We sell household aids to people who can't easily bend or stretch, and we want our own folding reacher grabber. One hand holds it and squeezes a trigger, and jaws at the far end of a pole pick up light things from floors and shelves.

1. Volume is 200,000 a year.
2. Opened out, the tool is 700 to 900 mm long overall.
3. Folded, it is no longer than 460 mm, so that it fits a shopping bag. Folding needs no tools and leaves no loose pieces.
4. The jaws take an object 70 mm wide, such as a drinks can, and also close on a sheet of paper.
5. It holds 1 kg with the pole level, either way up. The pole must not fold under that load.
6. With 1 kg held, the finger pull is at most 50 N, taken 60 mm from the trigger's pivot. The jaws open by themselves on release.
7. The user can set the jaws for standing or lying objects, and they stay as set.
8. A hard squeeze of 100 N on the trigger, at any jaw opening, breaks nothing.
9. The mass is at most 280 g.
10. It is used on damp floors and with wet hands, and is wiped clean. It must not rust in normal use.
11. The maker is a plastics moulder of household goods. Its moulds have slides that move only in straight lines. Assembly is by hand at benches with small presses, and nobody adjusts finished tools.

**Design reasoning**

**What the brief asks of the structure**

Lengths along the pole are taken from the middle of the fold.

- Holding 1 kg between two pads at a friction of 0.8 takes 10 / (2 × 0.8) = 6.25 N at each tip.
- The same 10 N, about 600 mm ahead of the handle's nose, bends the pole there with 6 N·m. At the fold, 400 mm from the jaws, it is 4 N·m.
- The hard squeeze is worst with the jaws blocked wide open, where the cord's lever on the trigger is only 19 mm. The cord then carries 100 × 60 / 19 = 316 N.

**Decisions**

1. **Fold the pole, don't telescope it.** Going from 800 to 460 mm by telescoping leaves 340 mm of slack in whatever works the jaws, and the trigger draws only 16.6 mm. A hinge in the middle keeps the length of the path nearly constant. The halves fold through 179° and lie side by side, 415 mm long.

2. **Pull the jaws with a cord.** A rod would need a joint at the fold. A 1.5 mm polyester braid on a UHMWPE core bends there and carries 1.2 kN. It runs on the pole's axis, so a squeeze doesn't kick the pole, and turning the head doesn't draw it. The hinge pins sit 3.5 mm to the inside of the fold. Folding therefore wraps the cord round the link and draws about 10 mm, which keeps it taut and half shuts the jaws.

3. **Square aluminium tube.** 6063-T6, 14 × 14 × 1 mm, keeps head and handle in line without a key, which a round tube would need. Its section modulus is about 181 mm³, so 6 N·m gives 33 MPa. Even tripled at the rivet hole, that stays below a yield of about 170 MPa. A 10 mm tube of the same wall would droop three times as far.

4. **Lock the fold with a tapered sleeve.** A parallel sleeve with 0.2 mm of running play, on knuckles 17 mm long, lets the jaws wander 0.2 × 400 / 17 = 4.7 mm. This sleeve's bore tapers 1.2° on each flat and wedges on the corners of both hinge plugs. Moulding scatter moves the place where it seats, so a pip on the rear plug's sprung tongue clicks into any of five places 1.8 mm apart. Pushed 36 mm toward the handle, the sleeve frees the hinge. Its walls are 3.4 to 3.8 mm thick, with a rim 1.8 mm high round the pip's slot. Walls of 1.6 to 2 mm with a 1 mm rim would see an estimated 54 MPa under 1 kg, and 86 MPa where moulding scatter seats the sleeve furthest on; I allow its nylon 48 MPa for many repeats. The sleeve is at least 1.8 times as thick as that all round, so even in plain proportion the two fall to 54 / 1.8 = 30 MPa and 86 / 1.8 = 47.8 MPa. Where the wall bends, it gains more.

5. **Drive the jaws by a pin in slots.** The pivots are 47 mm apart. Racks on the centre line would have a fixed lever of 23.5 mm and give each tip 0.13 of the cord's pull. In the slot drive, a cross pin slides back along the centre line in a slot in each jaw's arm. Its leverage grows as the jaws close, to 0.26 of the pull at shut, so 6.25 N at a tip needs 24 N and not 48 N. The price is a long stroke: 16.6 mm for 29° of jaw.

6. **Match the trigger to that stroke.** The trigger swings 27°, so its mean lever is 16.6 / 0.47 = 35 mm. A fixed horn of 10 mm radius turns the cord down to the trigger's arm. The lever grows from 19 mm at rest to 44 mm when shut. The return spring in the head, 3.5 N fitted and 6.7 N with the jaws shut, opens the jaws and pulls the trigger back through the cord. The trigger's knee, where its arm meets its blade, is 10.5 to 18 mm deep. At four fifths of that depth it would see an estimated 53 MPa in a 100 N squeeze, a tenth above the 48 MPa I allow for many repeats. The extra quarter brings it to 53 / 1.25 = 42 MPa or less.

7. **A head that is pulled out, turned and let go.** A 13 mm square dog, 2.4 mm long, sits in a square recess of the socket under a 10 N spring. Pulling 3 mm frees it, and it drops in again at every quarter turn. Cord tension seats it harder, so gripping can't release it.

8. **Split the grip at the back.** The grip is raked and curved, so no straight slide can core it along its length. The handle is one moulding, open behind, and a cemented back closes it into a tube. Two half shells would instead put a seam through the tube's seat, where the 6 N·m would pry it open.

9. **Materials by duty.**
   - Glass-filled nylon (PA6-GF30) for jaws, trigger, plugs and sleeve, which carry the bending.
   - PC-ABS for handle and grip back, since it takes solvent cement. ABS for head and socket.
   - Acetal for the driver and cord guide, which rub.
   - TPE on the jaws and under the palm, for wet hands and smooth objects.
   - Stainless springs and cross pin, zinc-plated rivets and anodised tubes, because nothing is sealed.

**Making, at 200,000 a year**

- Plastic pieces: injection moulded, with draft and straight slides. The tube seats have crush ribs, so a drafted hole still holds a straight tube.
- Jaw linings and palm insert: moulded over the jaw and the grip back.
- Link: die-cast zinc, with cored pin holes.
- Tubes: extruded, sawn, drilled and anodised, then dimpled into the plugs at assembly.
- Rivets: cold headed with a hollow tail, zinc plated. Springs: coiled, with closed ends.
- Bought: cord, crimp stops, 3.2 mm blind rivets, a stainless 3 × 14 mm dowel pin, two 3 × 12 mm grooved pins and a 6 mm washer.

**Assembly**

1. Cement the overmoulded grip back into the handle.
2. Crimp and knot the front cord stop and lay it in the driver. Add the return spring, lay the jaws' arms on either side of the driver and press in the cross pin.
3. Put the head's spigot through the socket, add swivel spring and washer, and heat-stake the stem over a core pin. Draw the pin when the stem is cold.
4. Only then feed the cord through the head, so that it never meets the hot tool. Rivet the jaws.
5. Pin the link between the plugs.
6. String on and fit the front tube, hinge, rear tube, sleeve, cord guide and handle, in that order.
7. Lace the trigger, crimp the rear stop at a gauge mark, knot it and rivet the trigger.
8. Try closing, turning and folding.

**Check against the brief**

| Need | Verdict |
|---|---|
| 1. 200,000 a year | Open: the processes suit it, but cavities, cycle times and bench hours have to be worked out |
| 2. 700 to 900 mm open | Met: 800 mm |
| 3. 460 mm folded, no tools or loose pieces | Met: 415 mm |
| 4. 70 mm object; paper | Met: 78 mm between the pads' studs, 95 mm at the tips; the pads meet at full squeeze |
| 5. 1 kg level, either way up | To be tested: the sleeve is estimated at 30 MPa, and at 47.8 MPa where moulding scatter seats it furthest on, within the 48 MPa I allow its nylon for many repeats. That margin is too thin for an estimate: the sleeve's stress has to be calculated as drawn |
| 6. 50 N finger pull; opens by itself | To be tested: 25 N at mid-travel before friction, 30 to 45 N estimated with it. The spring's 3.5 N at rest has yet to be set against the friction on opening |
| 7. Jaws set and stay | Met: a lock every 90° |
| 8. 100 N squeeze | To be tested: the trigger's knee is estimated at 42 MPa, within the 48 MPa I allow for many repeats; the jaws, their arms and the head still need sums at 316 N in the cord |
| 9. 280 g | Not shown: about 260 g is only 7% under the limit. Add up the pieces from the model, and thin the handle if they come out over |
| 10. Damp use | To be tested; the springs and the dowel pin are stainless, and the rivets, grooved pins and washer are zinc plated. Pivots can wear through their zinc, and the blind rivets keep steel mandrel stubs: if either rusts, it must become stainless or, for the mandrels, aluminium |
| 11. Straight slides, no adjusting | Met; the cord's length rests on the gauge mark |

**Weak spots I accept**

- The sleeve wedges on the larger knuckle, and the smaller one keeps the difference as room. I expect under 0.6 mm at the jaws in half the tools, but 4.8 mm at the moulding limits. The tongues quieten this; they don't hold up the head's weight.
- Under 1 kg the fold also flexes by an estimated 1.6° at most, about 11 mm at the jaws.
- Some rear cord stops will be loose in their seats. The taut cord holds them there.

design.py (build123d, millimetres) builds the pieces and their assembly, and ends with product, the parts list, where each made piece names the folder of its shop programs. Its other words: bodies: what moves as one, the first standing still; joins: how the copies of a body hold; joints: a tree, each at 0 in the pose drawn; after: joints that move first; holds_by: the pair that keeps a setting, or hand, or load; lifted: off the floor for this move; stops: copies that meet at the end of a range; loops: pins that close a linkage; couples: gears, screws, belts and cables; followers: pushed along until they touch; springs: their two ends; cables: drawn only; order: each copy with the way it comes from, and how far; show: about six seconds of the product at work; stands: false if it is held, hung or bolted down; set: formed after fitting; along: threaded on before the wire is fixed; limbs: a latch, tab or flap that bends as part of its piece; carries: the load of its use; yearly: how many are made in a year; spec: the ratings, loads, sizes and flows of such a product. Part 1 of 2:

FILE: design.py
from functools import cache
from math import atan2, radians, tan

from build123d import *


# The tool lies on its side: x runs from the jaws to the handle, and the grip points to -y.
LIE = 13  # height of the pole's axis
DRAFT, CORE_DRAFT, PLAY, TIGHT = 1.5, 0.6, 0.2, 0.03
REACH = 40  # how far an open hollow runs on past its piece

# Places along the pole, from the middle of the fold
HEAD_X, SOCKET_X, HANDLE_X = -320, -261, 196

# Pole
TUBE, TUBE_R = 14, 3
TUBE_WALL = 1
BORE, BORE_R = TUBE - 2 * TUBE_WALL, TUBE_R - TUBE_WALL
SEAT, SEAT_DEPTH, SEAT_RIB, RIVET_LAND, LEAD_IN = TUBE + PLAY, 25, 1.6, 5, 2
BLIND_IN, BLIND_SEAT, BLIND_HOLE, BLIND_SPOT = 10, 8.4, 3.3, 7.2  # for ISO 15977 blind rivets of 3.2 on the far side
DIMPLE_IN, DIMPLE = 32, (5, 2.6, 0.9)  # across the rim, across the floor, deep

# Rivets and pins
PIN = 3
PIN_RUN, PIN_PRESS = PIN + PLAY, PIN - 2 * TIGHT
RIVET_GRIP, RIVET_HEAD, RIVET_RISE, RIVET_SPOT = 15, 5.4, 1.2, 6.3
RIVET_BORE, RIVET_BORE_DEPTH, RIVET_ROLL, RIVET_ROLL_RISE = 2, 1.5, 4.4, 0.6

# Fold: the pins lie on its inside, and the cord runs under them on the pole's axis
LINK_PITCH, PIN_Z, LINK_EYE, LINK_WIDE, LINK_BOSS = 12, 3.5, 3.5, 6.4, 5.2
TUBE_X, PLUG_SHANK, PLUG_CORE, FUNNEL_X, CORD_EYE, RELIEF = 17.5, 38, 7, 15, 2.6, 0.3
HINGE_PIN_LENGTH, PIN_RIDGES, RIDGE_D, PIN_H11 = 12, 3.1, 2, 3.03  # ISO 8742 grooved pins in holes of 3 H11
TONGUE_ROOTS = {-1: 29.5, 1: 32.5}  # front and rear; the rear one is longer, since it bends further
TONGUE_WIDE, TONGUE_ROOM, SLIT, SLIT_R = 4, 1.5, 1, 2.4
PIP_X, PIP_HIGH, PAD_TOP, PRELOAD = 8.5, 1.3, 1, 0.4  # the sleeve holds each tongue bent by the preload
KNUCKLE_GAP = 0.8  # between the plugs' noses, which carry their gates' vestiges on opposite cheeks
PIN_X, FLOOR = LINK_PITCH / 2, -PLUG_CORE / 2
FOLD_REAR, FOLD_FRONT = 90, 89

# Sleeve
SLEEVE_SIZE, SLEEVE_R, SLEEVE_LENGTH = 22.2, 5.8, 36
SLEEVE_BORE, TAPER, TAKE_UP = TUBE + RELIEF, 1.2, 1.5  # the bore's narrow end; its flats' slope; how much further a worn taper goes on
CLICKS, CLICK_PITCH = 5, 1.8  # they span the places where the sleeve seats with knuckles 0.2 over or under its bore
NOTCH, NOTCH_WIDE = 6.5, 4.6
NOTCH_DEPTH, RIM, RIM_HIGH = 0.5, (18.5, 9), 1.8
SLEEVE_OPEN, SLEEVE_TRAVEL = SLEEVE_LENGTH, HANDLE_X - SLEEVE_LENGTH / 2

# Socket and swivel, from the seam
SOCKET_LENGTH = 49
SOCKET_ROWS = [(0, 17.2, 4.6), (0.5, 18.2, 5), (SOCKET_LENGTH, 17.8, 4.6)]  # x, size, corner radius
DOG, DOG_LENGTH, DOG_R, JOURNAL, SPIGOT_LENGTH = 13, 2.4, 2, 12.4, 14.4
STEM, STAKE, BULKHEAD, SPRING_ROOM, PULL = 7, (8.6, 1.4), 2, 9.8, 3
WASHER_D, WASHER_HOLE, WASHER_THICK = 11, 6.4, 1.6  # ISO 7092 washer for 6 mm
BULKHEAD_X, WASHER_X = SPIGOT_LENGTH + PLAY, SOCKET_LENGTH - SEAT_DEPTH + PULL
SWIVEL_SPRING = dict(wire=0.9, outer=9.4, active_coils=3.5, free_length=14, fitted_length=WASHER_X - BULKHEAD_X - BULKHEAD)
FRONT_LENGTH = -TUBE_X - (SOCKET_X + SOCKET_LENGTH - SEAT_DEPTH)
REAR_LENGTH = HANDLE_X + SEAT_DEPTH - TUBE_X

# Head, from the middle between the pivots
PIVOT_Y, EAR_R, THROAT, SHOULDER, HEAD_THICK, HEAD_LENGTH = 23.5, 7, 2, 56, 17.4, SOCKET_X - HEAD_X
PIVOT, HEEL = Vector(0, PIVOT_Y), Vector(1, 0).rotate(Axis.Z, SHOULDER)
HEAD_ROWS = [(-9, 45, 1.5), (-2, 37.4, 1.5), (5, 30.3, 1.7), (13, 22.8, 2), (22, 16.6, 2.7), (33, 11.9, 3.5), (45, 9.4, 4.2),
             (HEAD_LENGTH, HEAD_THICK / 2, 4.6)]  # x, half width, corner radius
LABEL_X, LABEL, MARK_DEPTH = 12.5, (15, 26, 3), 0.3
ARROWS, ARROW_HEAD, ARROW_SHAFT = [(25.5, 0, 90, 16), (39, 0, 0, 12)], (4, 2.4), 0.9  # x, y, heading, length
ROOM_SIDE, MOUTH = [(13, 19.4), (22, 13.6), (33, 9.2), (45, 6.9), (HEAD_LENGTH - 2, 6)], 6
GROOVE, GROOVE_TOP, GROOVE_END, SPRING_BORE, CORD_HOLE = 3.3, 7.5, 42, 8, 2.2
SPRING_SEAT = HEAD_LENGTH + SPIGOT_LENGTH - 2.4

# Driver and cord, from the cross pin
DRIVE_X, DRIVE_PIN_LENGTH, EYE_R, EYE_THICK = 6.5, 14, 3.6, 3
FIN, FIN_TOP, CUP, CUP_D, PILOT_D, PILOT_LENGTH = (9, 14.5), 6.7, (13.5, 28), 7.8, 5.2, 14
CORD, CORD_SLOT, STOP_D, STOP_LENGTH, STOP_X, KNOT = 1.5, 1.8, 4, 5, 20, 4.5
RETURN_SPRING = dict(wire=0.6, outer=7.2, active_coils=20, free_length=54, fitted_length=SPRING_SEAT - DRIVE_X - CUP[1])

# Jaw and lining, from the pivot. Rows: inner x, y, outer x, y, half width, inner and outer corner radius
JAW_SWING, HUB_R, HUB_HALF, EAR_ROOM = 29, 5.3, MOUTH - 0.3, EAR_R + 0.5
JAW_ROWS = [(-7.3 * HEEL.X, -7.3 * HEEL.Y, 8.6 * HEEL.X, 8.6 * HEEL.Y, 7.2, 0.4, 1.5), (-8, 2, -0.7, 12.6, 7.2, 0.4, 2),
            (-14.5, 11, -8, 19.2, 7.2, 0.4, 2.3), (-23, 18.8, -18.5, 25.2, 7.2, 0.4, 2.5), (-33, 24.2, -31, 29.7, 7.2, 0.4, 2.5),
            (-45, 26.3, -45, 30.7, 7.2, 0.4, 2.5), (-58, 25.5, -58.5, 29.2, 7.2, 0.4, 2.3), (-70, 24.9, -70, 28.3, 7.1, 0.4, 2.2),
            (-79, 25.1, -79, 28.2, 6.4, 0.4, 2), (-85, 25.3, -85, 27.9, 4.4, 0.4, 1.6), (-88, 25.4, -88, 27, 1.5, 0.4, 0.8)]
LINING_ROWS = [(-9, 0, -7.2, 3, 7.7, 0.7, 0.6), (-16.4, 8.6, -14, 11.5, 7.9, 1, 0.9), (-26.5, 15, -22.7, 19.3, 8.3, 1.3, 1.3),
               (-36, 17.3, -33, 24.8, 8.8, 1.5, 1.8), (-47, 16.8, -45, 26.9, 9, 1.6, 2), (-58, 15.8, -58, 26.1, 9, 1.6, 2),
               (-70, 15.9, -70, 25.5, 8.7, 1.6, 2), (-79.5, 17.8, -79.5, 25.7, 7.4, 1.6, 1.6), (-86.5, 20.8, -86.5, 25.9, 4.8, 1.4, 1.2),
               (-90.5, 23.9, -90.5, 25.9, 1.5, 0.8, 0.8)]
LIP_ROWS, LIP_HALF = [(-10, 2.6, -7.2, 3.8), (-8, -4, -4.6, -3.6), (-6.2, -13, -3.4, -12.8), (-5.1, -22.6, -2.3, -22.8)], 5.4
STUD_R, STUD_SINK, STUD_ROW, STUDS = 0.9, 0.5, 2.3, range(-82, -60, 3)
SPINE_ROWS = [(-25, 18.4, -24, 22, 5.6), (-34, 20.5, -32, 26, 5.8), (-44, 20.6, -43, 28, 5.8), (-52, 20, -52, 28, 5.8), (-61, 19.4, -61, 27, 5.8),
              (-71, 19.6, -71, 26.5, 5.7), (-79, 21.7, -79, 26.5, 5.4)]
KEY_HOLES, KEY_D = [(-46, 23.4), (-57, 22.6), (-68, 22.2)], 2  # the lining is keyed through the spine's outer ribs
POCKET_TILT, POCKET_WIDE, POCKET_Z = -28, 2.2, 2.7
POCKET = [(-82.5, -REACH), (-82, -15.3), (-73.5, -10.9), (-63, -4.6), (-52, 2.3), (-45.5, 6.3), (-38, 9), (-25, 10.2), (-14, 9.8), (-3.6, 6.8), (-3, -REACH)]
ARM, ARM_LOW, ARM_THICK = [(-4.6, 0), (-3.7, -13), (-2.6, -20.5), (6.2, -38.7), (14.6, -36.3), (4.6, 0)], EYE_THICK / 2 + PLAY, 3.8
SLOT_LEAN = atan2(DRIVE_X, PIVOT_Y)
STROKE = PIVOT_Y * tan(SLOT_LEAN + radians(JAW_SWING)) - DRIVE_X
OVERTRAVEL = 2  # the driver runs on while shut jaws flex

# Handle, from its nose
NOSE, NOSE_LENGTH, NOSE_R, SEAM, SEAM_DEPTH = (18.5, 18.8), 25, 4.2, 0.6, 0.3
GUIDE_FLANGE, GUIDE_SHANK, GUIDE_NOSE, GUIDE_HOLE, GUIDE_R = 2.5, 7, (9, 13, 9), 4.4, 10
TROUGH, TROUGH_WIDE = (SEAT_DEPTH + GUIDE_FLANGE, 105), 10.4
TROUGH_TOP, REST_X, REST_Y = 6.7, 68, -1.6
TRIGGER_X, TRIGGER_Y, TRIGGER_SWING = 87.5, -7.5, 27
# Barrel rows: x, bottom, crease, top, half width at the crease and at the bottom
BARREL_ROWS = [(NOSE_LENGTH + SEAM, -9.4, -6.3, 9.4, 9.4, 7.8), (40, -9.5, -6, 9.7, 9.7, 7.5), (54, -9.5, -4.2, 9.9, 9.9, 7.5),
               (68, -9.7, -1.7, 9.9, 10, 7.7), (82, -10.8, 0.6, 9.7, 10, 7.9), (94, -12.4, 1.8, 9.3, 10, 7.8), (104, -14.8, 2.2, 8.9, 9.9, 7.3),
               (114, -17.5, 2.2, 8.5, 9.7, 6.6), (125, -19, 2, 8, 9.3, 6), (135, -20, 1.8, 7.4, 8.8, 5.5), (145, -20, 1.2, 6.7, 8, 5)]
TAIL_AT, TAIL_R = (128.5, -2), 14
# Grip rows: front x, y, back x, y, half thickness, x of the widest line, fullness
GRIP_ROWS = [(74, -4.5, 138, 6, 6, 106, 0.72), (81.5, -8, 141.5, 2.3, 7.7, 108, 0.73), (90, -11.3, 142.7, -2, 9, 110, 0.74),
             (99, -14.5, 139.5, -7.5, 9.9, 113, 0.74), (105.5, -19, 136.5, -13.5, 10.5, 116, 0.72), (109.3, -25, 136.5, -20, 11, 119, 0.7),
             (111.8, -31.5, 140.5, -27, 11.4, 123.5, 0.7), (114.5, -40, 148.5, -35.5, 11.8, 130, 0.7), (118.7, -50, 156.5, -45.5, 12.1, 136.5, 0.7),
             (125, -59, 163, -55.5, 12.2, 143, 0.7), (126.5, -69, 169, -66, 12.2, 148.5, 0.7), (132.3, -77.5, 173.7, -75, 12, 153, 0.7),
             (134.3, -84, 179.5, -82, 11.9, 157, 0.67), (134.7, -88.7, 188, -85.7, 12.3, 161, 0.63), (135, -93, 193.5, -90.3, 12.9, 164, 0.59),
             (137, -97.5, 192.5, -95.5, 11.9, 165, 0.57), (143, -101, 187, -99.5, 9, 165, 0.57)]
# The palm insert's front edge and top edge
SPLIT = [(114, -10), (119, -19), (127, -30), (138, -45.5), (146, -58), (152.5, -71), (157.5, -81), (163, -87), (172, -90), (184, -90.7)]
BROW = [(116, -3.8), (140, -0.7)]
DOT_R, DOT_DEPTH, DOT_ROWS, DOT_COUNT = 1, 0.35, (5, 10), 13  # dots on the palm insert, in rows behind the split
SOLE_AT, SOLE_TILT, HANG_X, HANG_D = (165, -94.5), 1, 175.5, 7.5
SOLE_PLATE = (54, 21.6)  # in one with the handle, since no slide draws along the grip's rake
# The grip's hollow: front x, y, half thickness, x of the widest line
ROOM_ROWS = [(107.5, 4.2, 5.8, 113), (107.5, -5, 6.2, 114), (107.8, -14, 7.4, 116), (111.7, -23, 8.3, 119), (115.8, -34, 8.8, 126),
             (119.8, -45, 9.2, 134), (126, -56, 9.5, 142), (129.5, -67, 9.5, 148), (135.3, -78, 9.3, 154), (138, -90.3, 9.3, 158)]
# The grip's rigid back, level with the hollow's rows: x where it starts to round, and where it ends
BACK_ROWS = [(128, 137.5), (123, 138.3), (119.5, 134), (122, 135.2), (129, 144), (137, 153), (145, 160.5), (151, 167), (157, 173.3), (164, 185)]
BACK_WALL, LAP, CEMENT = 2, 3, 0.1
TAB_X, TAB_TOP, TAB_HALF = 135, 4.2, 5.6
PEGS, BOSS_D, PEG_D, PEG_LENGTH = [(144, -46), (160, -72)], 8.4, 5, 10  # where the bosses end
PEG_FLOAT = 0.3  # the upper peg locates the grip's back; the lower one lies in a slot with this much more room each way
NECK_RIB, NECK_RIB_THICK = [(100, 8), (130, 8), (130, -17), (131, -23), (134.5, -29), (143.9, -42), (143.9, -43), (100, -43)], 2.6

# Trigger, from its pivot. Rows: inner x, y, outer x, y, half width
TRIGGER_ROWS = [(-46, -1.2, -46, 2.4, 4.4), (-38, -2.1, -38, 4.3, 5), (-26, -2.1, -26, 5.6, 5), (-14.9, -5, -13, 6, 5), (-9.7, -7.4, -1, 6, 5),
                (-6.4, -12.3, 5.7, 1.5, 5), (-5.3, -17, 5.7, -11, 5), (-5.7, -22, 4.9, -22, 5), (-7, -28.4, 1.9, -30.7, 5),
                (-9.1, -35.5, -1.9, -36.7, 5), (-9.5, -43, -3.1, -43.2, 5), (-9.3, -52, -3.5, -52.6, 5), (-12.2, -61.3, -6.7, -63.2, 5),
                (-17.2, -69.2, -12.6, -72.3, 4.9), (-23.2, -75.8, -20.1, -79, 4)]
TRIGGER_R, BLADE_STEP, CORD_HOLES, GROOVE_Y = 1.4, (-33, 4.75), (-35.5, -27.5), -1.4
BED_AT, BED_R = (-39, 2.5), 4.5  # the floor of the cord's groove round the arm's tip
ARM_CHANNEL = [(-35, 0.4), (-22, 0.1), (-13.5, -1.9), (-7.6, -4.8), (-3.9, -9.5), (-2.3, -14.5), (-2.2, -22), (2.3, -22), (3.5, REACH), (-35.5, REACH)]  # it runs on down into the blade's root
BLADE_CHANNEL = [(8, -18), (-3.3, -31), (-5, -36), (-5.5, -43), (-5.5, -52), (-7.8, -60.5), (-12, -69), (-12, -74), (REACH, -74.5), (REACH, -17.5)]  # it tapers out toward the root
CHANNEL_WIDE, CHANNEL_R, STOP_SEAT = 3, 1, STOP_D - 2 * TIGHT  # the seat holds the stop for assembly; in use the taut cord does


# Sections and hollows

def section(xa, ya, xb, yb, runs):
    """A closed section that stands on the line from a to b. Its upper half is straight runs and corners; a fullness of 0.55 is round."""
    way = Vector(xb - xa, yb - ya).normalized()
    place = lambda u, z: Vector(xa, ya, z) + way * u
    edges = []
    for side in (1, -1):
        for *points, full in runs:
            a, *corner, b = [place(u, side * z) for u, z in points]
            edges.append(Edge.make_bezier(a, a + (corner[0] - a) * full, b + (corner[0] - b) * full, b) if corner else Edge.make_line(a, b))
    return Wire(edges)


def cornered(points, radii):
    """The runs through the points, with a round at each corner."""
    runs, start = [], points[0]
    for before, corner, after, radius in zip(points, points[1:], points[2:], radii):
        ends = [tuple(Vector(corner) + (Vector(p) - Vector(corner)).normalized() * radius)[:2] for p in (before, after)]
        runs += [(start, ends[0], 0), (ends[0], corner, ends[1], 0.55)] if radius else [(start, corner, 0)]
        start = ends[1]
    return [*runs, (start, points[-1], 0)]


def slab(xa, ya, xb, yb, half, round_a, round_b):
    """Flat faces and round corners, drafted both ways from the parting."""
    width, lean = Vector(xb - xa, yb - ya).length, half * tan(radians(DRAFT))
    return section(xa, ya, xb, yb, cornered([(0, 0), (lean, half), (width - lean, half), (width, 0)], (round_a, round_b)))


def square(x, size, radius):
    return slab(x, -size / 2, x, size / 2, size / 2, radius, radius)


def creased(x, bottom, crease, top, half, keel):
    """A section of the barrel, whose sides lean in below the crease."""
    height, lean = top - bottom, half * tan(radians(DRAFT))
    points = [(0, 0), (lean, keel), (crease - bottom, half), (height - lean, half), (height, 0)]
    return section(x, bottom, x, top, cornered(points, (1.2, 0, NOSE_R)))


def oval(xa, ya, xb, yb, half, widest, full, cored=False):
    """An egg-shaped section; a cored one runs on from its widest line to b, with draft."""
    width, lean = Vector(xb - xa, yb - ya).length, half * tan(radians(DRAFT))
    crest = (width * (widest - xa) / (xb - xa), half)
    mouth = (width, half + (width - crest[0]) * tan(radians(CORE_DRAFT)))
    back = [(crest, mouth, 0), (mouth, (width, 0), 0)] if cored else [(crest, (width - lean, half), (width, 0), full)]
    return section(xa, ya, xb, yb, [((0, 0), (lean, half - cored * lean), crest, full), *back])


def flowing(shape, rows):
    """A loft through the rows, with a section eased in between each two."""
    beyond = lambda a, b, c: [3 * p - 3 * q + r for p, q, r in zip(a, b, c)]
    padded = [beyond(*rows[:3]), *rows, beyond(*rows[:-4:-1])]
    between = [[(9 * (b + c) - a - d) / 16 for a, b, c, d in zip(*padded[k:k + 4])] for k in range(len(rows) - 1)]
    return Solid.make_loft([shape(*row) for pair in zip(rows, between) for row in pair] + [shape(*rows[-1])])


def block(plane, width, height, radius, length, draft=CORE_DRAFT):
    """A block with round corners that starts on the plane and widens along its normal."""
    with BuildPart() as body:
        with BuildSketch(plane):
            RectangleRounded(width, height, radius)
        extrude(amount=length, taper=-draft)
    return body.part


def post(plane, diameter, length, draft=CORE_DRAFT):
    """A round that starts on the plane and widens along its normal."""
    radius = diameter / 2
    return Solid.make_cone(radius, radius + length * tan(radians(draft)), length, plane) if draft else Solid.make_cylinder(radius, length, plane)


def across(x, way, y=0):
    """A plane across the pole that faces the handle (1) or the jaws (-1)."""
    return Plane((x, y), x_dir=(0, 1, 0), z_dir=(way, 0, 0))


def along(x, y, way):
    """A plane along the pole that faces the tool's top (1) or its underside (-1)."""
    return Plane((x, y), x_dir=(1, 0, 0), z_dir=(0, way, 0))


def rivet_hole(x, y):
    with BuildPart() as hole:
        with Locations((x, y)):
            Cylinder(PIN_RUN / 2, RIVET_GRIP)
        for way in (1, -1):
            add(post(Plane((x, y, way * RIVET_GRIP / 2), z_dir=(0, 0, way)), RIVET_SPOT, 4))
    return hole.part


def blind_hole(x):
    with BuildPart() as hole:
        add(post(Plane((x, 0, -BLIND_SEAT)), BLIND_HOLE + PLAY, 2, 0))
        add(post(Plane((x, 0, -BLIND_SEAT), z_dir=(0, 0, -1)), BLIND_SPOT, REACH))
    return hole.part


def tube_seat(plane, depth):
    """Drafted from its floor. Straight crush ribs with a lead-in hold the tube by its corners, and lands back the blind rivet."""
    size, radius = TUBE - 2 * TIGHT, TUBE_R - TIGHT
    with BuildPart() as ribs:
        with BuildSketch(plane):
            for angle, width in ((45, SEAT_RIB), (-45, SEAT_RIB), (90, RIVET_LAND)):
                Rectangle(2 * TUBE, width, rotation=angle)
        extrude(amount=depth)
        add(block(plane, size, size, radius, depth - LEAD_IN, 0), mode=Mode.SUBTRACT)
        add(block(plane.offset(depth - LEAD_IN), size, size, radius, LEAD_IN, 20), mode=Mode.SUBTRACT)
    return block(plane, SEAT, SEAT, TUBE_R, depth + REACH) - ribs.part


def dimple(plane, rim, floor, depth):
    return Solid.make_cone(rim / 2, floor / 2, depth, plane)


# Handle and trigger

@cache
def grip():
    return flowing(oval, GRIP_ROWS)


def grip_hollow(rows, open_x):
    """A hollow that is open toward open_x, where its roof and floor spread."""
    middle = SOLE_AT[1] / 2
    return flowing(lambda x, y, half, widest: oval(x, y, open_x, y + (y - middle) / 30, half, widest, 0.68, True), rows)


def palm_bay():
    """What the palm insert takes of the grip's back."""
    back = SPLIT[-1][0] + REACH
    with BuildPart() as bay:
        with BuildSketch():
            with BuildLine():
                edge = Spline(*SPLIT)
                brow = Polyline(*BROW, (back, BROW[1][1] + 3), (back, SPLIT[-1][1] - 1), SPLIT[-1])
                Spline(BROW[0], SPLIT[0], tangents=(-(brow % 0), edge % 0))
            make_face()
        extrude(amount=LIE + 5, both=True)
    return bay.part


def handle_form():
    with BuildPart() as tail:  # rounds off the barrel's end
        add(block(across(TAIL_AT[0] + 1, 1), 60, 30, 1, 30, 0))
        with Locations(TAIL_AT):
            Sphere(TAIL_R, rotation=(90, 0, 180), mode=Mode.SUBTRACT)
    with BuildPart() as form:
        add(flowing(creased, BARREL_ROWS))
        add(tail.part, mode=Mode.SUBTRACT)
        add(grip())
        add(Solid.make_loft([square(0, NOSE[0], NOSE_R), square(NOSE_LENGTH, NOSE[1], NOSE_R)]))
        add(Solid.make_loft([square(x, NOSE[1] - 2 * SEAM_DEPTH, NOSE_R + 0.5) for x in (NOSE_LENGTH, NOSE_LENGTH + SEAM)]))
        add([rivet_hole(TRIGGER_X, TRIGGER_Y), blind_hole(BLIND_IN)], mode=Mode.SUBTRACT)
    return form.part

def handle_hollows():
    """The tube's seat, the trigger's trough, the sole with its hole, and the inside of the grip."""
    seat = tube_seat(across(TROUGH[0], -1), TROUGH[0])
    with BuildPart() as trough:
        with BuildSketch(along(sum(TROUGH) / 2, TROUGH_TOP, -1)):
            Rectangle(TROUGH[1] - TROUGH[0], TROUGH_WIDE)
        extrude(amount=REACH - SOLE_AT[1], taper=-CORE_DRAFT)
        add(block(along(REST_X, REST_Y, 1), 2, 2 * TROUGH_WIDE, 0.3, 10), mode=Mode.SUBTRACT)  # the rib that the trigger rests on
    with BuildPart() as sole:
        with Locations(Location(SOLE_AT, SOLE_TILT)):
            Box(70, REACH, 2 * LIE + 6, align=(Align.CENTER, Align.MAX, Align.CENTER))
        add(post(along(HANG_X, SOLE_AT[1] + 6, -1), HANG_D, 8))
        with BuildSketch(Plane(SOLE_AT, x_dir=Vector(1, 0).rotate(Axis.Z, SOLE_TILT), z_dir=Vector(0, -1).rotate(Axis.Z, SOLE_TILT))):  # the seam round the sole plate
            Ellipse(SOLE_PLATE[0] / 2 + SEAM, SOLE_PLATE[1] / 2 + SEAM)
            Ellipse(SOLE_PLATE[0] / 2, SOLE_PLATE[1] / 2, mode=Mode.SUBTRACT)
        extrude(amount=2 * SEAM_DEPTH, both=True)
    with BuildPart() as bracing:  # the rib that stiffens the grip's neck, and the bosses for the grip's back
        add(channel(NECK_RIB, across(PEGS[1][0], -1), NECK_RIB_THICK))
        for (x, y), slot in zip(PEGS, (0, 2 * PEG_FLOAT)):
            for size, taper, mode in ((BOSS_D, -CORE_DRAFT, Mode.ADD), (PEG_D, CORE_DRAFT, Mode.SUBTRACT)):
                with BuildSketch(across(x, -1, y)):
                    SlotOverall(size + slot, size)
                extrude(amount=REACH, taper=taper, mode=mode)
    with BuildPart() as inside:
        add(grip_hollow(ROOM_ROWS, SPLIT[-1][0] + REACH + 1))
        add(palm_bay())
        add(bracing.part, mode=Mode.SUBTRACT)
    return seat, trough.part, sole.part - inside.part, inside.part


def make_handle():
    """Nose, barrel and grip in one moulding, open behind for the grip's back."""
    with BuildPart() as handle:
        add(handle_form())
        for hollow in handle_hollows():
            add(hollow, mode=Mode.SUBTRACT)
    return handle.part


def palm_outline():
    """The bay, and the tab that fills the slot under the handle's tail."""
    tab = [slab(TAB_X + run, BROW[0][1] - 2, TAB_X + run, TAB_TOP + run / 90, TAB_HALF + run / 90, 0.5, 0.5) for run in (0, 2 * REACH)]
    return palm_bay() + Solid.make_loft(tab)


def back_section(x, y, half, widest, bend, back):
    """Follows the grip's hollow as far as the bend, and rounds off behind it."""
    half, lean = half - CEMENT, half * tan(radians(DRAFT))
    crest, turn = (widest - x, half), (bend - x, half + (bend - widest) * tan(radians(CORE_DRAFT)))
    return section(x, y, back, y, [((0, 0), (lean, half - lean), crest, 0.68), (crest, turn, 0), (turn, (back - x - lean, turn[1]), (back - x, 0), 0.68)])


def back_rows(past):
    """The rows of the hollow and of the back together; the first and last lie so far past the hollow's roof and floor."""
    shifts = [past, *[0] * (len(ROOM_ROWS) - 2), -past]
    return [(x, y + shift, *room, *back) for (x, y, *room), back, shift in zip(ROOM_ROWS, BACK_ROWS, shifts)]


@cache
def back_form():
    return flowing(back_section, back_rows(1.5))


def back_outline():
    """The bay, and the laps that are cemented inside the grip's walls and under its tail."""
    edge = [(widest - LAP, y) for _, y, _, widest in ROOM_ROWS]
    with BuildPart() as outline:
        with BuildSketch():
            with BuildLine():
                Spline(*edge)
                Polyline(edge[-1], (SPLIT[-1][0], edge[-1][1] - CEMENT), (SPLIT[-1][0], edge[0][1] + 0.7), edge[0])
            make_face()
        extrude(amount=LIE + 4, both=True)
        add(palm_bay())
    return outline.part


def back_hollow():
    rows = [(back - 1.2 * BACK_WALL, y, half - CEMENT - BACK_WALL, bend) for _, y, half, _, bend, back in back_rows(3.5)]
    tip = PEG_D - CEMENT - 2 * PEG_LENGTH * tan(radians(CORE_DRAFT))
    pegs = [post(across(x - PEG_LENGTH, 1, y), tip, REACH) for x, y in PEGS]
    return grip_hollow(rows, GRIP_ROWS[0][0] - REACH) - pegs


@cache
def make_grip_back():
    """Carries the palm insert, and closes the grip into a tube."""
    with BuildPart() as back:
        add(back_outline())
        add(back_hollow(), mode=Mode.SUBTRACT)
        add(back_form(), mode=Mode.INTERSECT)
    return back.part


def palm_form():
    split, dots = Edge.make_spline([Vector(point) for point in SPLIT[:-3]]), []
    for row, behind in enumerate(DOT_ROWS):
        for k in range(DOT_COUNT):
            above = split @ ((k + row / 2) / DOT_COUNT) + Vector(behind, 0, LIE)
            point, normal = grip().find_intersection_points(Axis(above, (0, 0, -1)))[0]
            x, y, z = point + normal * (DOT_R - DOT_DEPTH)
            dots += [(x, y, z), (x, y, -z)]
    with BuildPart() as form:
        add(grip())
        with Locations(*dots):
            Sphere(DOT_R, rotation=(90, 0, 0), mode=Mode.SUBTRACT)
    return form.part


def make_palm_insert():
    """A skin that is moulded over the grip's back."""
    with BuildPart() as palm:
        add(palm_outline())
        add(back_form(), mode=Mode.SUBTRACT)
        add(palm_form(), mode=Mode.INTERSECT)
    return palm.part


def trigger_form():
    with BuildPart() as form:
        add(flowing(lambda *row: slab(*row, TRIGGER_R, TRIGGER_R), TRIGGER_ROWS))
        with Locations(*[(0, BLADE_STEP[0] - REACH, way * (BLADE_STEP[1] + 1)) for way in (1, -1)]):  # the blade steps in below its root
            Box(2 * REACH, 2 * REACH, 2, mode=Mode.SUBTRACT)
        Cylinder(PIN_RUN / 2, TROUGH_WIDE + 2, mode=Mode.SUBTRACT)
    return form.part


def channel(outline, floor, width, radius=0):
    """A hollow or rib of that outline, which widens from the plane at its floor."""
    with BuildPart() as hollow:
        with BuildSketch():
            Polygon(*outline, align=None)
            if radius:
                fillet(vertices(), radius)
        extrude(amount=width, both=True)
        add(block(floor, 4 * REACH, width, 0.3, 2 * REACH), mode=Mode.INTERSECT)
    return hollow.part


def trigger_hollows():
    """The channel in the arm with the seat of the cord's stop; the groove under the arm, which rounds up into the cord's hole
    and runs on to the second hole; the channel in the blade's back."""
    (x, y), (first, second), floor, r = BED_AT, CORD_HOLES, ARM_CHANNEL[0][1], CORD_HOLE / 2
    seat = post(along(first, floor, 1), STOP_SEAT, STOP_LENGTH + 2, 0)
    arm = channel(ARM_CHANNEL, along(0, -23, 1), CHANNEL_WIDE, CHANNEL_R) + seat + post(along(second, GROOVE_Y, 1), CORD_SLOT, 3)
    with BuildPart() as groove:
        with BuildSketch():
            with BuildLine():
                bed = CenterArc(BED_AT, BED_R, 180, 90)
                TangentArc(bed @ 1, (first - r, floor), tangent=(1, 0))
                Polyline((first - r, floor), (first + r, floor), (first + r, GROOVE_Y), (second + r, GROOVE_Y), (second + 2 * r, -REACH),
                         (x - 2 * BED_R, -REACH), (x - 2 * BED_R, y + 3), (x - BED_R, y + 3), bed @ 0)
            make_face()
        extrude(amount=r, both=True)
    return arm, groove.part, channel(BLADE_CHANNEL, across(-10, 1), CHANNEL_WIDE, CHANNEL_R)


def make_trigger():
    with BuildPart() as trigger:
        add(trigger_form())
        add(trigger_hollows(), mode=Mode.SUBTRACT)
    return trigger.part


def make_cord_guide():
    """A funnel leads the cord in; it leaves over a long curve in the nose, which reaches into the trough."""
    wide, high, length = GUIDE_NOSE
    with BuildPart() as horn:
        with BuildSketch(Plane.XZ):
            with BuildLine():
                curve = CenterArc((GUIDE_HOLE / 2 + GUIDE_R, 0), GUIDE_R, 230, -120)
                Polyline(curve @ 1, (0, (curve @ 1).Y), (0, (curve @ 0).Y), curve @ 0)
            make_face()
        revolve(axis=Axis.Z)
        add(block(Plane.XY, GUIDE_HOLE + PLAY, 2 * TUBE, 0.3, GUIDE_R) + block(-Plane.XY, TUBE, TUBE, 1, GUIDE_R), mode=Mode.INTERSECT)
    with BuildPart() as guide:
        add(block(Plane.XY, TUBE - PLAY, TUBE - PLAY, TUBE_R, GUIDE_FLANGE, 0))
        add(block(Plane.XY, wide, high, 1, length, -CORE_DRAFT))
        add(block(-Plane.XY, BORE - PLAY, BORE - PLAY, BORE_R, GUIDE_SHANK, -CORE_DRAFT))
        add(horn.part, mode=Mode.SUBTRACT)
    return guide.part


# Pole

def tube(length, way, dimpled=True):
    """From its end at the fold, toward the handle (1) or the jaws (-1)."""
    with BuildPart() as pole:
        with BuildSketch(across(0, way)):
            RectangleRounded(TUBE, TUBE, TUBE_R)
            RectangleRounded(BORE, BORE, BORE_R, mode=Mode.SUBTRACT)
        extrude(amount=length)
        add(post(Plane((way * (length - SEAT_DEPTH + BLIND_IN), 0, -TUBE / 2)), BLIND_HOLE, 2 * TUBE_WALL, 0), mode=Mode.SUBTRACT)
        if dimpled:  # staked into the plug, on top and on the far side
            for half, mode in ((BORE / 2, Mode.ADD), (TUBE / 2, Mode.SUBTRACT)):
                add([dimple(face, *DIMPLE) for face in (along(way * DIMPLE_IN, half, -1), Plane((way * DIMPLE_IN, 0, -half)))], mode=mode)
    return pole.part


def make_front_tube(dimpled=True):
    return tube(FRONT_LENGTH, -1, dimpled)


def make_rear_tube(dimpled=True):
    return tube(REAR_LENGTH, 1, dimpled)


def sleeve_bore(length):
    """A self-holding taper that widens toward the jaws. Its corners keep their radius, so they rise 1.4 times as steeply as its flats."""
    with BuildPart() as bore:
        for x in (SLEEVE_LENGTH / 2, SLEEVE_LENGTH / 2 - length):
            with BuildSketch(across(x, -1)):
                RectangleRounded(taper_size(x), taper_size(x), TUBE_R)
        loft()
    return bore.part


def taper_size(x):
    return SLEEVE_BORE + (SLEEVE_LENGTH - 2 * x) * tan(radians(TAPER))


def sleeve_size(x):
    return SLEEVE_SIZE - 2 * x * tan(radians(CORE_DRAFT))


def relieved(body, rows):
    """Its flats set back to these sizes, so that it bears on its four corners only."""
    return body & Solid.make_loft([square(x, size, 1) for x, size in rows], ruled=True)


def plug_form(way):
    """From the middle of the fold, toward the handle (1) or the jaws (-1): a knuckle on the sleeve's taper, and a shank that is tight in the tube."""
    nose, end, lean = KNUCKLE_GAP / 2, TUBE_X + PLUG_SHANK, tan(radians(DRAFT))
    roll = PIN_X - nose - PIN_Z * lean
    shank = block(across(way * TUBE_X, way), BORE + 2 * TIGHT, BORE + 2 * TIGHT, BORE_R + TIGHT, PLUG_SHANK, 0)
    with BuildPart() as form:
        add(relieved(sleeve_bore(SLEEVE_LENGTH), [(x, taper_size(x) - RELIEF) for x in (0, way * TUBE_X)]))
        with BuildSketch(Plane.XZ):  # the knuckle rolls past its twin
            with BuildLine():
                arc = CenterArc((way * PIN_X, PIN_Z), roll, 90, way * 90)
                Polyline(arc @ 1, (way * nose, 0), (way * (nose + TUBE * lean), -TUBE), (-way, -TUBE), (-way, PIN_Z + roll), arc @ 0)
            make_face()
        extrude(amount=TUBE, both=True, mode=Mode.SUBTRACT)
        add(relieved(shank, [(way * TUBE_X, BORE - RELIEF), (way * (end - LEAD_IN), BORE - RELIEF), (way * end, BORE - LEAD_IN)]))
        add(post(Plane((way * (TUBE_X + DIMPLE_IN), 0, -BORE / 2)), DIMPLE[0] - RELIEF, BORE / 2, 0), mode=Mode.SUBTRACT)
    return form.part


def sprung_plug_form(way):
    """With a sprung tongue on the far side, as moulded. It presses the knuckle into two corners of the sleeve's bore, should the other
    knuckle wedge first. The front tongue bears on a low pad; the rear one on a pip, which clicks along the sleeve's slot."""
    face, bore = (RELIEF - BORE) / 2, -taper_size(way * PIP_X) / 2
    tip, root = PIP_X - TONGUE_WIDE / 2, TONGUE_ROOTS[way]
    top, high = (TONGUE_WIDE - 2 * PIP_HIGH, PIP_HIGH) if way > 0 else (PAD_TOP, PRELOAD)
    with BuildPart() as form:
        add(plug_form(way))
        with BuildSketch(Plane.XY.offset(FLOOR + PLAY)):
            with Locations((way * (tip - SLIT + root) / 2, 0)):
                Rectangle(root - tip + SLIT, TONGUE_WIDE + 2 * SLIT)
            for end, radius in ((0, SLIT_R), (-1, SLIT / 2)):
                fillet(vertices().group_by(Axis((0, 0), (way, 0)))[end], radius)
        extrude(amount=-TUBE / 2, mode=Mode.SUBTRACT)
        with BuildSketch(Plane.XY.offset(face)):
            SlotCenterPoint((way * (PIP_X + root) / 2, 0), (way * PIP_X, 0), TONGUE_WIDE)
        extrude(amount=FLOOR - face)
        add(post(Plane((way * PIP_X, 0, bore)), TONGUE_WIDE, face - bore, 0))
        add(dimple(-Plane((way * PIP_X, 0, bore)), TONGUE_WIDE, top, high))
    return form.part


def link_slot(way):
    """Its floor and its end wall stop the fold."""
    return block(Plane((way * (PIN_X + LINK_EYE - TUBE / 2), 0, FLOOR)), TUBE, LINK_WIDE + PLAY, 0.2, TUBE)


def plug_hollows(way):
    """The hollow shank, which funnels the cord into a closed eye and leaves the tongue room; the pin's blind hole; the hole for the upper dimple."""
    wall_x, eye_high = way * (PIN_X + LINK_EYE - PLAY), CORD_EYE / 2 - FLOOR
    with BuildPart() as core:
        with BuildSketch(across(wall_x, 1)):
            with Locations((0, FLOOR + eye_high / 2)):
                RectangleRounded(CORD_EYE, eye_high, 0.5)
        with BuildSketch(across(way * FUNNEL_X, 1)):
            RectangleRounded(PLUG_CORE, PLUG_CORE, 0.5)
        loft()
        add(block(across(way * FUNNEL_X, way), PLUG_CORE, PLUG_CORE, 0.5, 2 * REACH))
        with Locations(((wall_x + way * FUNNEL_X) / 2, 0, FLOOR + TONGUE_ROOM / 2)):
            Box(FUNNEL_X - abs(wall_x), TONGUE_WIDE + 2 * SLIT, TONGUE_ROOM)
    pin = post(along(way * PIN_X, -HINGE_PIN_LENGTH / 2, 1), PIN_RUN, REACH, 0).translate((0, 0, PIN_Z))
    return core.part, pin, post(along(way * (TUBE_X + DIMPLE_IN), 0, 1), DIMPLE[0] - RELIEF, REACH, 0) - core.part


def plug(way):
    with BuildPart() as knuckle:
        add(sprung_plug_form(way))
        for hollow in (link_slot(way), *plug_hollows(way)):
            add(hollow, mode=Mode.SUBTRACT)
    return knuckle.part


def make_front_plug():
    return plug(-1)


def make_rear_plug():
    return plug(1)


def link_form():
    """From between its pins: two cheeks, whose back and belly are the stops, and a web with two bosses that the cord wraps when folded."""
    with BuildPart() as form:
        with BuildSketch(Plane.XZ):
            SlotCenterToCenter(LINK_PITCH, 2 * (LINK_EYE - PLAY))
            Rectangle(LINK_PITCH - PIN, 2 * LINK_EYE)
            with Locations((0, -2)):
                Trapezoid(LINK_PITCH + PIN, PIN_Z - FLOOR - 2, 48, rotation=180, align=(Align.CENTER, Align.MIN))
        extrude(amount=LINK_WIDE, both=True)
        with BuildSketch():
            with GridLocations(0, (LINK_WIDE + CORD_HOLE) / 2, 1, 2):
                Rectangle(2 * LINK_PITCH, (LINK_WIDE - CORD_HOLE) / 2)
        extrude(amount=TUBE, both=True, taper=1, mode=Mode.INTERSECT)
        with BuildSketch(Plane.XZ):
            with GridLocations(LINK_PITCH, 0, 2, 1):
                Circle(LINK_BOSS / 2)
            Rectangle(LINK_PITCH, LINK_BOSS / 2, align=(Align.CENTER, Align.MIN))
        extrude(amount=LINK_WIDE / 2 - 1, both=True)
    return form.part


def link_holes():
    return [post(along(x, -LINK_WIDE / 2, 1), PIN_H11, REACH, 0) for x in (-PIN_X, PIN_X)]


def make_link():
    with BuildPart() as link:
        add(link_form())
        add(link_holes(), mode=Mode.SUBTRACT)
    return link.part


def sleeve_form():
    with BuildPart() as form:
        add(Solid.make_loft([square(x, sleeve_size(x), SLEEVE_R) for x in (-SLEEVE_LENGTH / 2, SLEEVE_LENGTH / 2)]))
        with BuildSketch(-Plane((PIP_X, 0, RIM_HIGH - sleeve_size(PIP_X) / 2))):  # a rim round the pip's slot on the far side
            RectangleRounded(*RIM, 3)
        extrude(amount=2 * RIM_HIGH, taper=10)
        with Locations((PIP_X, 0, -TUBE / 2)), GridLocations(CLICK_PITCH, 0, CLICKS, 1):  # the slot: holes that run into each other
            add(post(-Plane.XY, TONGUE_WIDE - 2 * PRELOAD, 7), mode=Mode.SUBTRACT)
    return form.part


def sleeve_hollows():
    """The bore, with its chamfer, and the notch underneath; neither cuts through the ring."""
    mouth, lead = -SLEEVE_LENGTH / 2, 0.6
    size = taper_size(mouth + lead)
    with BuildPart() as bore:
        add(sleeve_bore(SLEEVE_LENGTH - lead))
        add(block(across(mouth + lead, -1), size, size, TUBE_R, lead, 25))
    with BuildPart() as notch:
        with BuildSketch(along(mouth, NOTCH_DEPTH - sleeve_size(mouth) / 2, -1)):
            SlotOverall(2 * NOTCH, NOTCH_WIDE)
        extrude(amount=2)
    return bore.part, notch.part


def make_sleeve():
    """Locks the fold: it wedges on the corners of both knuckles, and slides freely on the rear tube."""
    with BuildPart() as sleeve:
        add(sleeve_form())
        add(sleeve_hollows(), mode=Mode.SUBTRACT)
    return sleeve.part


# Head

def socket_form():
    with BuildPart() as form:
        add(Solid.make_loft([square(x, size, radius) for x, size, radius in SOCKET_ROWS], ruled=True))
        add(blind_hole(SOCKET_LENGTH - BLIND_IN), mode=Mode.SUBTRACT)
    return form.part


def socket_hollows():
    """Ahead of the bulkhead: the dog's recess and the journal's bearing. Behind it: the spring's room and the tube's seat."""
    seat_floor = SOCKET_LENGTH - SEAT_DEPTH
    with BuildPart() as front:
        add(block(across(DOG_LENGTH + PLAY, -1), DOG + PLAY, DOG + PLAY, DOG_R, 2 * DOG_LENGTH))
        add(post(across(BULKHEAD_X, -1), JOURNAL + PLAY, SPIGOT_LENGTH))
        add(post(across(BULKHEAD_X, 1), STEM + 3 * PLAY, BULKHEAD, 0))
    with BuildPart() as rear:
        add(block(across(BULKHEAD_X + BULKHEAD, 1), SPRING_ROOM, SPRING_ROOM, DOG_R, SEAT_DEPTH / 2))
        add(tube_seat(across(seat_floor, 1), SEAT_DEPTH))
    return front.part, rear.part


def make_socket():
    with BuildPart() as socket:
        add(socket_form())
        for hollow in socket_hollows():
            add(hollow, mode=Mode.SUBTRACT)
    return socket.part

def head_form():
    throat_r = (THROAT**2 + PIVOT_Y**2 - EAR_R**2) / (2 * (EAR_R - THROAT))
    touch = PIVOT + (Vector(-THROAT - throat_r, 0) - PIVOT).normalized() * EAR_R
    with BuildPart() as form:
        add(flowing(lambda x, half, r: slab(x, -half, x, half, HEAD_THICK / 2, r, r), HEAD_ROWS))
        with BuildSketch():  # shoulders, ears and throat
            with BuildLine():
                ear = ThreePointArc(PIVOT + HEEL * EAR_R, PIVOT - Vector(EAR_R, 0), touch)
                RadiusArc(touch, (-THROAT, 0), throat_r)
                Polyline(ear @ 0, PIVOT + HEEL * REACH, (-REACH, 2 * REACH), (-REACH, 0))
                mirror(about=Plane.XZ)
            make_face()
        extrude(amount=HEAD_THICK, both=True, mode=Mode.SUBTRACT)
        with BuildSketch(Plane.XY.offset(HEAD_THICK / 2)):  # label recess; arrows for "pull" and "turn"
            with Locations((LABEL_X, 0)):
                RectangleRounded(*LABEL)
            for x, y, heading, length in ARROWS:
                half = [(-length / 2, ARROW_SHAFT), (length / 2 - ARROW_HEAD[0], ARROW_SHAFT), (length / 2 - ARROW_HEAD[0], ARROW_HEAD[1])]
                with Locations(Location((x, y), heading)):
                    Polygon(*[(u, -v) for u, v in half], (length / 2, 0), *half[::-1], align=None)
        extrude(amount=MARK_DEPTH, both=True, mode=Mode.SUBTRACT)
        add([rivet_hole(0, y) for y in (PIVOT_Y, -PIVOT_Y)], mode=Mode.SUBTRACT)
    return form.part


def spigot(staked=True):
    """The square dog that locks each quarter turn, the journal, and the stem, whose shoulder sets the washer."""
    end, shoulder = HEAD_LENGTH + SPIGOT_LENGTH, HEAD_LENGTH + WASHER_X - PLAY / 2
    tip, neck = WASHER_HOLE - PLAY, WASHER_THICK + PLAY / 2
    with BuildPart() as steps:
        add(block(across(HEAD_LENGTH + DOG_LENGTH, -1), DOG, DOG, DOG_R, DOG_LENGTH))
        add(post(across(end, -1), JOURNAL, SPIGOT_LENGTH - DOG_LENGTH))
        add(post(across(shoulder, -1), STEM, shoulder - end))
        if staked:
            add([post(across(shoulder, 1), tip, neck, 0), post(across(shoulder + neck, 1), *STAKE, 0)])
        else:
            add(post(across(shoulder, 1), tip, neck + STAKE[1] * (STAKE[0]**2 - CORD_HOLE**2) / (tip**2 - CORD_HOLE**2), 0))
    return steps.part


def wedge(end, half, width):
    """A flat hollow from the mouth to x = end, of that half height at the pivots."""
    slope = tan(radians(CORE_DRAFT))
    with BuildPart() as room:
        with BuildSketch(Plane.XZ):
            Polygon(*[(x, way * (half - x * slope)) for x, way in ((-REACH, -1), (end, -1), (end, 1), (-REACH, 1))], align=None)
        extrude(amount=width / 2, both=True)
    return room.part


def head_hollow():
    with BuildPart() as room:
        with BuildSketch():
            with BuildLine():
                side = Spline(PIVOT + HEEL * (HUB_R + 2 * PLAY), *ROOM_SIDE)
                Polyline(side @ 0, PIVOT + HEEL * 2 * EAR_R, (-REACH, REACH), (-REACH, 0))
                Line(side @ 1, (ROOM_SIDE[-1][0], 0))
                mirror(about=Plane.XZ)
            make_face()
        extrude(amount=HEAD_THICK, both=True)
        add(wedge(HEAD_LENGTH, MOUTH, 3 * REACH), mode=Mode.INTERSECT)
        add(wedge(GROOVE_END, GROOVE_TOP, GROOVE))  # guides the driver
        add(post(across(SPRING_SEAT, -1), SPRING_BORE, SPRING_SEAT - GROOVE_END))
        add(post(across(HEAD_LENGTH + WASHER_X + 2 * PULL, -1), CORD_HOLE, WASHER_X))
        add([post(across(SPRING_SEAT + 3, -1), CORD_HOLE, 3, 25), post(across(HEAD_LENGTH, -1), SPRING_BORE, 2, 30)])  # funnels for cord and spring
    return room.part


def make_head(staked=True):
    with BuildPart() as head:
        add([head_form(), spigot(staked)])
        add(head_hollow(), mode=Mode.SUBTRACT)
    return head.part


def arm_outline():
    with BuildSketch() as outline:
        Polygon(*ARM, align=None)
        fillet(outline.vertices().sort_by(Axis.Y)[:2], 3)
    return outline.sketch


@cache
def jaw_form():
    slot = [Vector(x, -PIVOT_Y) for x in (DRIVE_X, DRIVE_X + STROKE + OVERTRAVEL)]
    slot_way = slot[0].normalized()
    with BuildPart() as form:
        add(flowing(slab, JAW_ROWS))
        for way in (1, -1):  # room for the head's ears
            with BuildSketch(Plane.XY.offset(way * HUB_HALF)):
                SlotCenterPoint((EAR_R, 0), (0, 0), 2 * EAR_ROOM)
            extrude(amount=way * 2, mode=Mode.SUBTRACT)
        with BuildSketch():
            Circle(HUB_R)
        extrude(amount=HUB_HALF, both=True, taper=DRAFT)
        with BuildSketch(Plane.XY.offset(ARM_LOW)):
            add(arm_outline())
        extrude(amount=ARM_THICK, taper=CORE_DRAFT)
        with BuildSketch(Plane.XY.offset(ARM_LOW)):  # the cross pin's slot
            SlotCenterPoint(slot_way * (slot[0].length + slot[1].length) / 2, slot_way * (slot[1].length + PLAY), PIN_RUN)
        extrude(amount=ARM_THICK, taper=-CORE_DRAFT, mode=Mode.SUBTRACT)
        add(flowing(lambda *row: slab(*row, 0.8, 0.5), SPINE_ROWS))
        add([post(Plane((x, y, way * POCKET_Z), z_dir=(0, 0, way)), KEY_D, 4, 0) for x, y in KEY_HOLES for way in (1, -1)], mode=Mode.SUBTRACT)
        Cylinder(PIN_RUN / 2, HEAD_THICK, mode=Mode.SUBTRACT)
    return form.part


def jaw_pockets():
    """Two grooves core root and spine into three ribs, from the inner side; the lining fills them."""
    pocket = channel(POCKET, along(POCKET[0][0] / 2, 11, -1), POCKET_WIDE).rotate(Axis.Z, POCKET_TILT)
    return [pocket.translate((0, 0, z)) for z in (POCKET_Z, -POCKET_Z)]


@cache
def make_jaw():
    """Both jaws are alike: turned over, their slotted arms lie on either side of the driver."""
    with BuildPart() as jaw:
        add(jaw_form())
        add(jaw_pockets(), mode=Mode.SUBTRACT)
    return jaw.part


@cache
def lining_form():
    with BuildPart() as form:
        pad = flowing(slab, LINING_ROWS)
        add(pad)
        add(flowing(lambda *row: slab(*row, LIP_HALF, 0.6, 0.4), LIP_ROWS))
        for x in STUDS:
            face_y = min(point.Y for point, _ in pad.find_intersection_points(Axis((x, 0, STUD_ROW), (0, 1, 0))))
            with Locations((x, face_y + STUD_SINK, STUD_ROW), (x, face_y + STUD_SINK, -STUD_ROW)):
                Sphere(STUD_R, rotation=(0, 0, 90))
    return form.part


def make_lining():
    with BuildPart() as lining:
        add(jaw_pockets())
        add(jaw_form(), mode=Mode.INTERSECT)
        add(lining_form())
        add(make_jaw(), mode=Mode.SUBTRACT)
    return lining.part


def driver_form():
    with BuildPart() as form:
        with BuildSketch():
            SlotCenterPoint((CUP[0] / 2, 0), (0, 0), 2 * EYE_R)
        extrude(amount=EYE_THICK / 2, both=True)
        with BuildSketch():  # runs in the head's grooves
            with Locations((sum(FIN) / 2, 0)):
                RectangleRounded(FIN[1] - FIN[0], GROOVE - PLAY, 0.5)
        extrude(amount=FIN_TOP, both=True, taper=CORE_DRAFT)
        add(post(across(CUP[0], 1), CUP_D, CUP[1] - CUP[0], 0))
        add(post(across(CUP[1], 1), PILOT_D, PILOT_LENGTH, 0))
        Hole(PIN_PRESS / 2)
    return form.part


def driver_pockets():
    """The cord, its stop and its knot drop in from one side; the spring closes the slot."""
    slot = CUP[1] + PILOT_LENGTH - STOP_X
    return [block(Plane((STOP_X + (STOP_LENGTH - KNOT) / 2, 0, -(STOP_D + PLAY) / 2)), STOP_LENGTH + KNOT, STOP_D + PLAY, 0.1, CUP_D),
            block(Plane((STOP_X + slot / 2 + 1, 0, -CORD_SLOT / 2)), slot, CORD_SLOT, 0.1, CUP_D)]


def make_driver():
    with BuildPart() as driver:
        add(driver_form())
        add(driver_pockets(), mode=Mode.SUBTRACT)
    return driver.part


def make_rivet():
    """Semi-tubular; its tail is rolled to a set height, so that it leaves the pivot its side play. The head bears on z = 0."""
    tail = -RIVET_GRIP - RIVET_ROLL_RISE
    with BuildPart() as rivet:
        with BuildSketch(Plane.XZ):
            with BuildLine():
                Polyline((RIVET_HEAD / 2, 0.4), (RIVET_HEAD / 2, 0), (PIN / 2, 0), (PIN / 2, -RIVET_GRIP), (RIVET_ROLL / 2, -RIVET_GRIP))
                ThreePointArc((RIVET_ROLL / 2, -RIVET_GRIP), ((RIVET_ROLL + RIVET_BORE) / 4, tail), (RIVET_BORE / 2, -RIVET_GRIP))
                Polyline((RIVET_BORE / 2, -RIVET_GRIP), (RIVET_BORE / 2, RIVET_BORE_DEPTH - RIVET_GRIP), (0, RIVET_BORE_DEPTH - RIVET_GRIP), (0, RIVET_RISE))
                TangentArc((0, RIVET_RISE), (RIVET_HEAD / 2, 0.4), tangent=(1, 0))
            make_face()
        revolve(axis=Axis.Z)
    return rivet.part


def ring(outer, inner, length):
    with BuildPart() as part:
        with BuildSketch():
            Circle(outer / 2)
            Circle(inner / 2, mode=Mode.SUBTRACT)
        extrude(amount=length)
    return part.part


def coil(wire, outer, fitted_length, **_):
    return ring(outer, outer - 2 * wire, fitted_length)


def make_return_spring():
    return coil(**RETURN_SPRING)


def make_swivel_spring():
    return coil(**SWIVEL_SPRING)


# Bought parts

def make_pin(length):
    with BuildPart() as dowel:
        add(post(Plane.XY, PIN, length, 0))
        chamfer(dowel.edges().filter_by(GeomType.CIRCLE), 0.3)
    return dowel.part


def make_blind_rivet():
    """ISO 15977, 3.2 x 6 with a dome head, as set; the head bears on z = 0."""
    grip_length = BLIND_SEAT - BORE / 2
    with BuildPart() as rivet:
        add(post(Plane.XY, 6.5, 1, 0))
        fillet(rivet.edges().sort_by(Axis.Z)[-1], 0.8)
        add(post(-Plane.XY, 3.2, grip_length, 0))
        add(post((-Plane.XY).offset(grip_length), 4.4, 2.5, 0))
        fillet(rivet.edges().sort_by(Axis.Z)[0], 1)
        Hole(0.9)
    return rivet.part


def make_hinge_pin():
    """Its middle third stands up in three ridges, which flatten as it is driven in."""
    with BuildPart() as pin:
        add(make_pin(HINGE_PIN_LENGTH))
        with BuildSketch(Plane.XY.offset(HINGE_PIN_LENGTH / 3)):
            with PolarLocations((PIN_RIDGES - RIDGE_D) / 2, 3):
                Circle(RIDGE_D / 2)
        extrude(amount=HINGE_PIN_LENGTH / 3)
    return pin.part


def at(x, y=0, z=0):
    return (x, y, LIE + z)


TO_HANDLE, TO_TOP, OVER = (0, 90, 0), (-90, 0, 0), (180, 0, 0)
TRIGGER = Vector(at(HANDLE_X + TRIGGER_X, TRIGGER_Y))
DRIVER_X = HEAD_X + DRIVE_X
GUIDE_X = HANDLE_X + SEAT_DEPTH
RETURN_X, SWIVEL_X = DRIVER_X + CUP[1], SOCKET_X + BULKHEAD_X + BULKHEAD
REAR_STOP = TRIGGER + Vector(CORD_HOLES[0], ARM_CHANNEL[0][1])
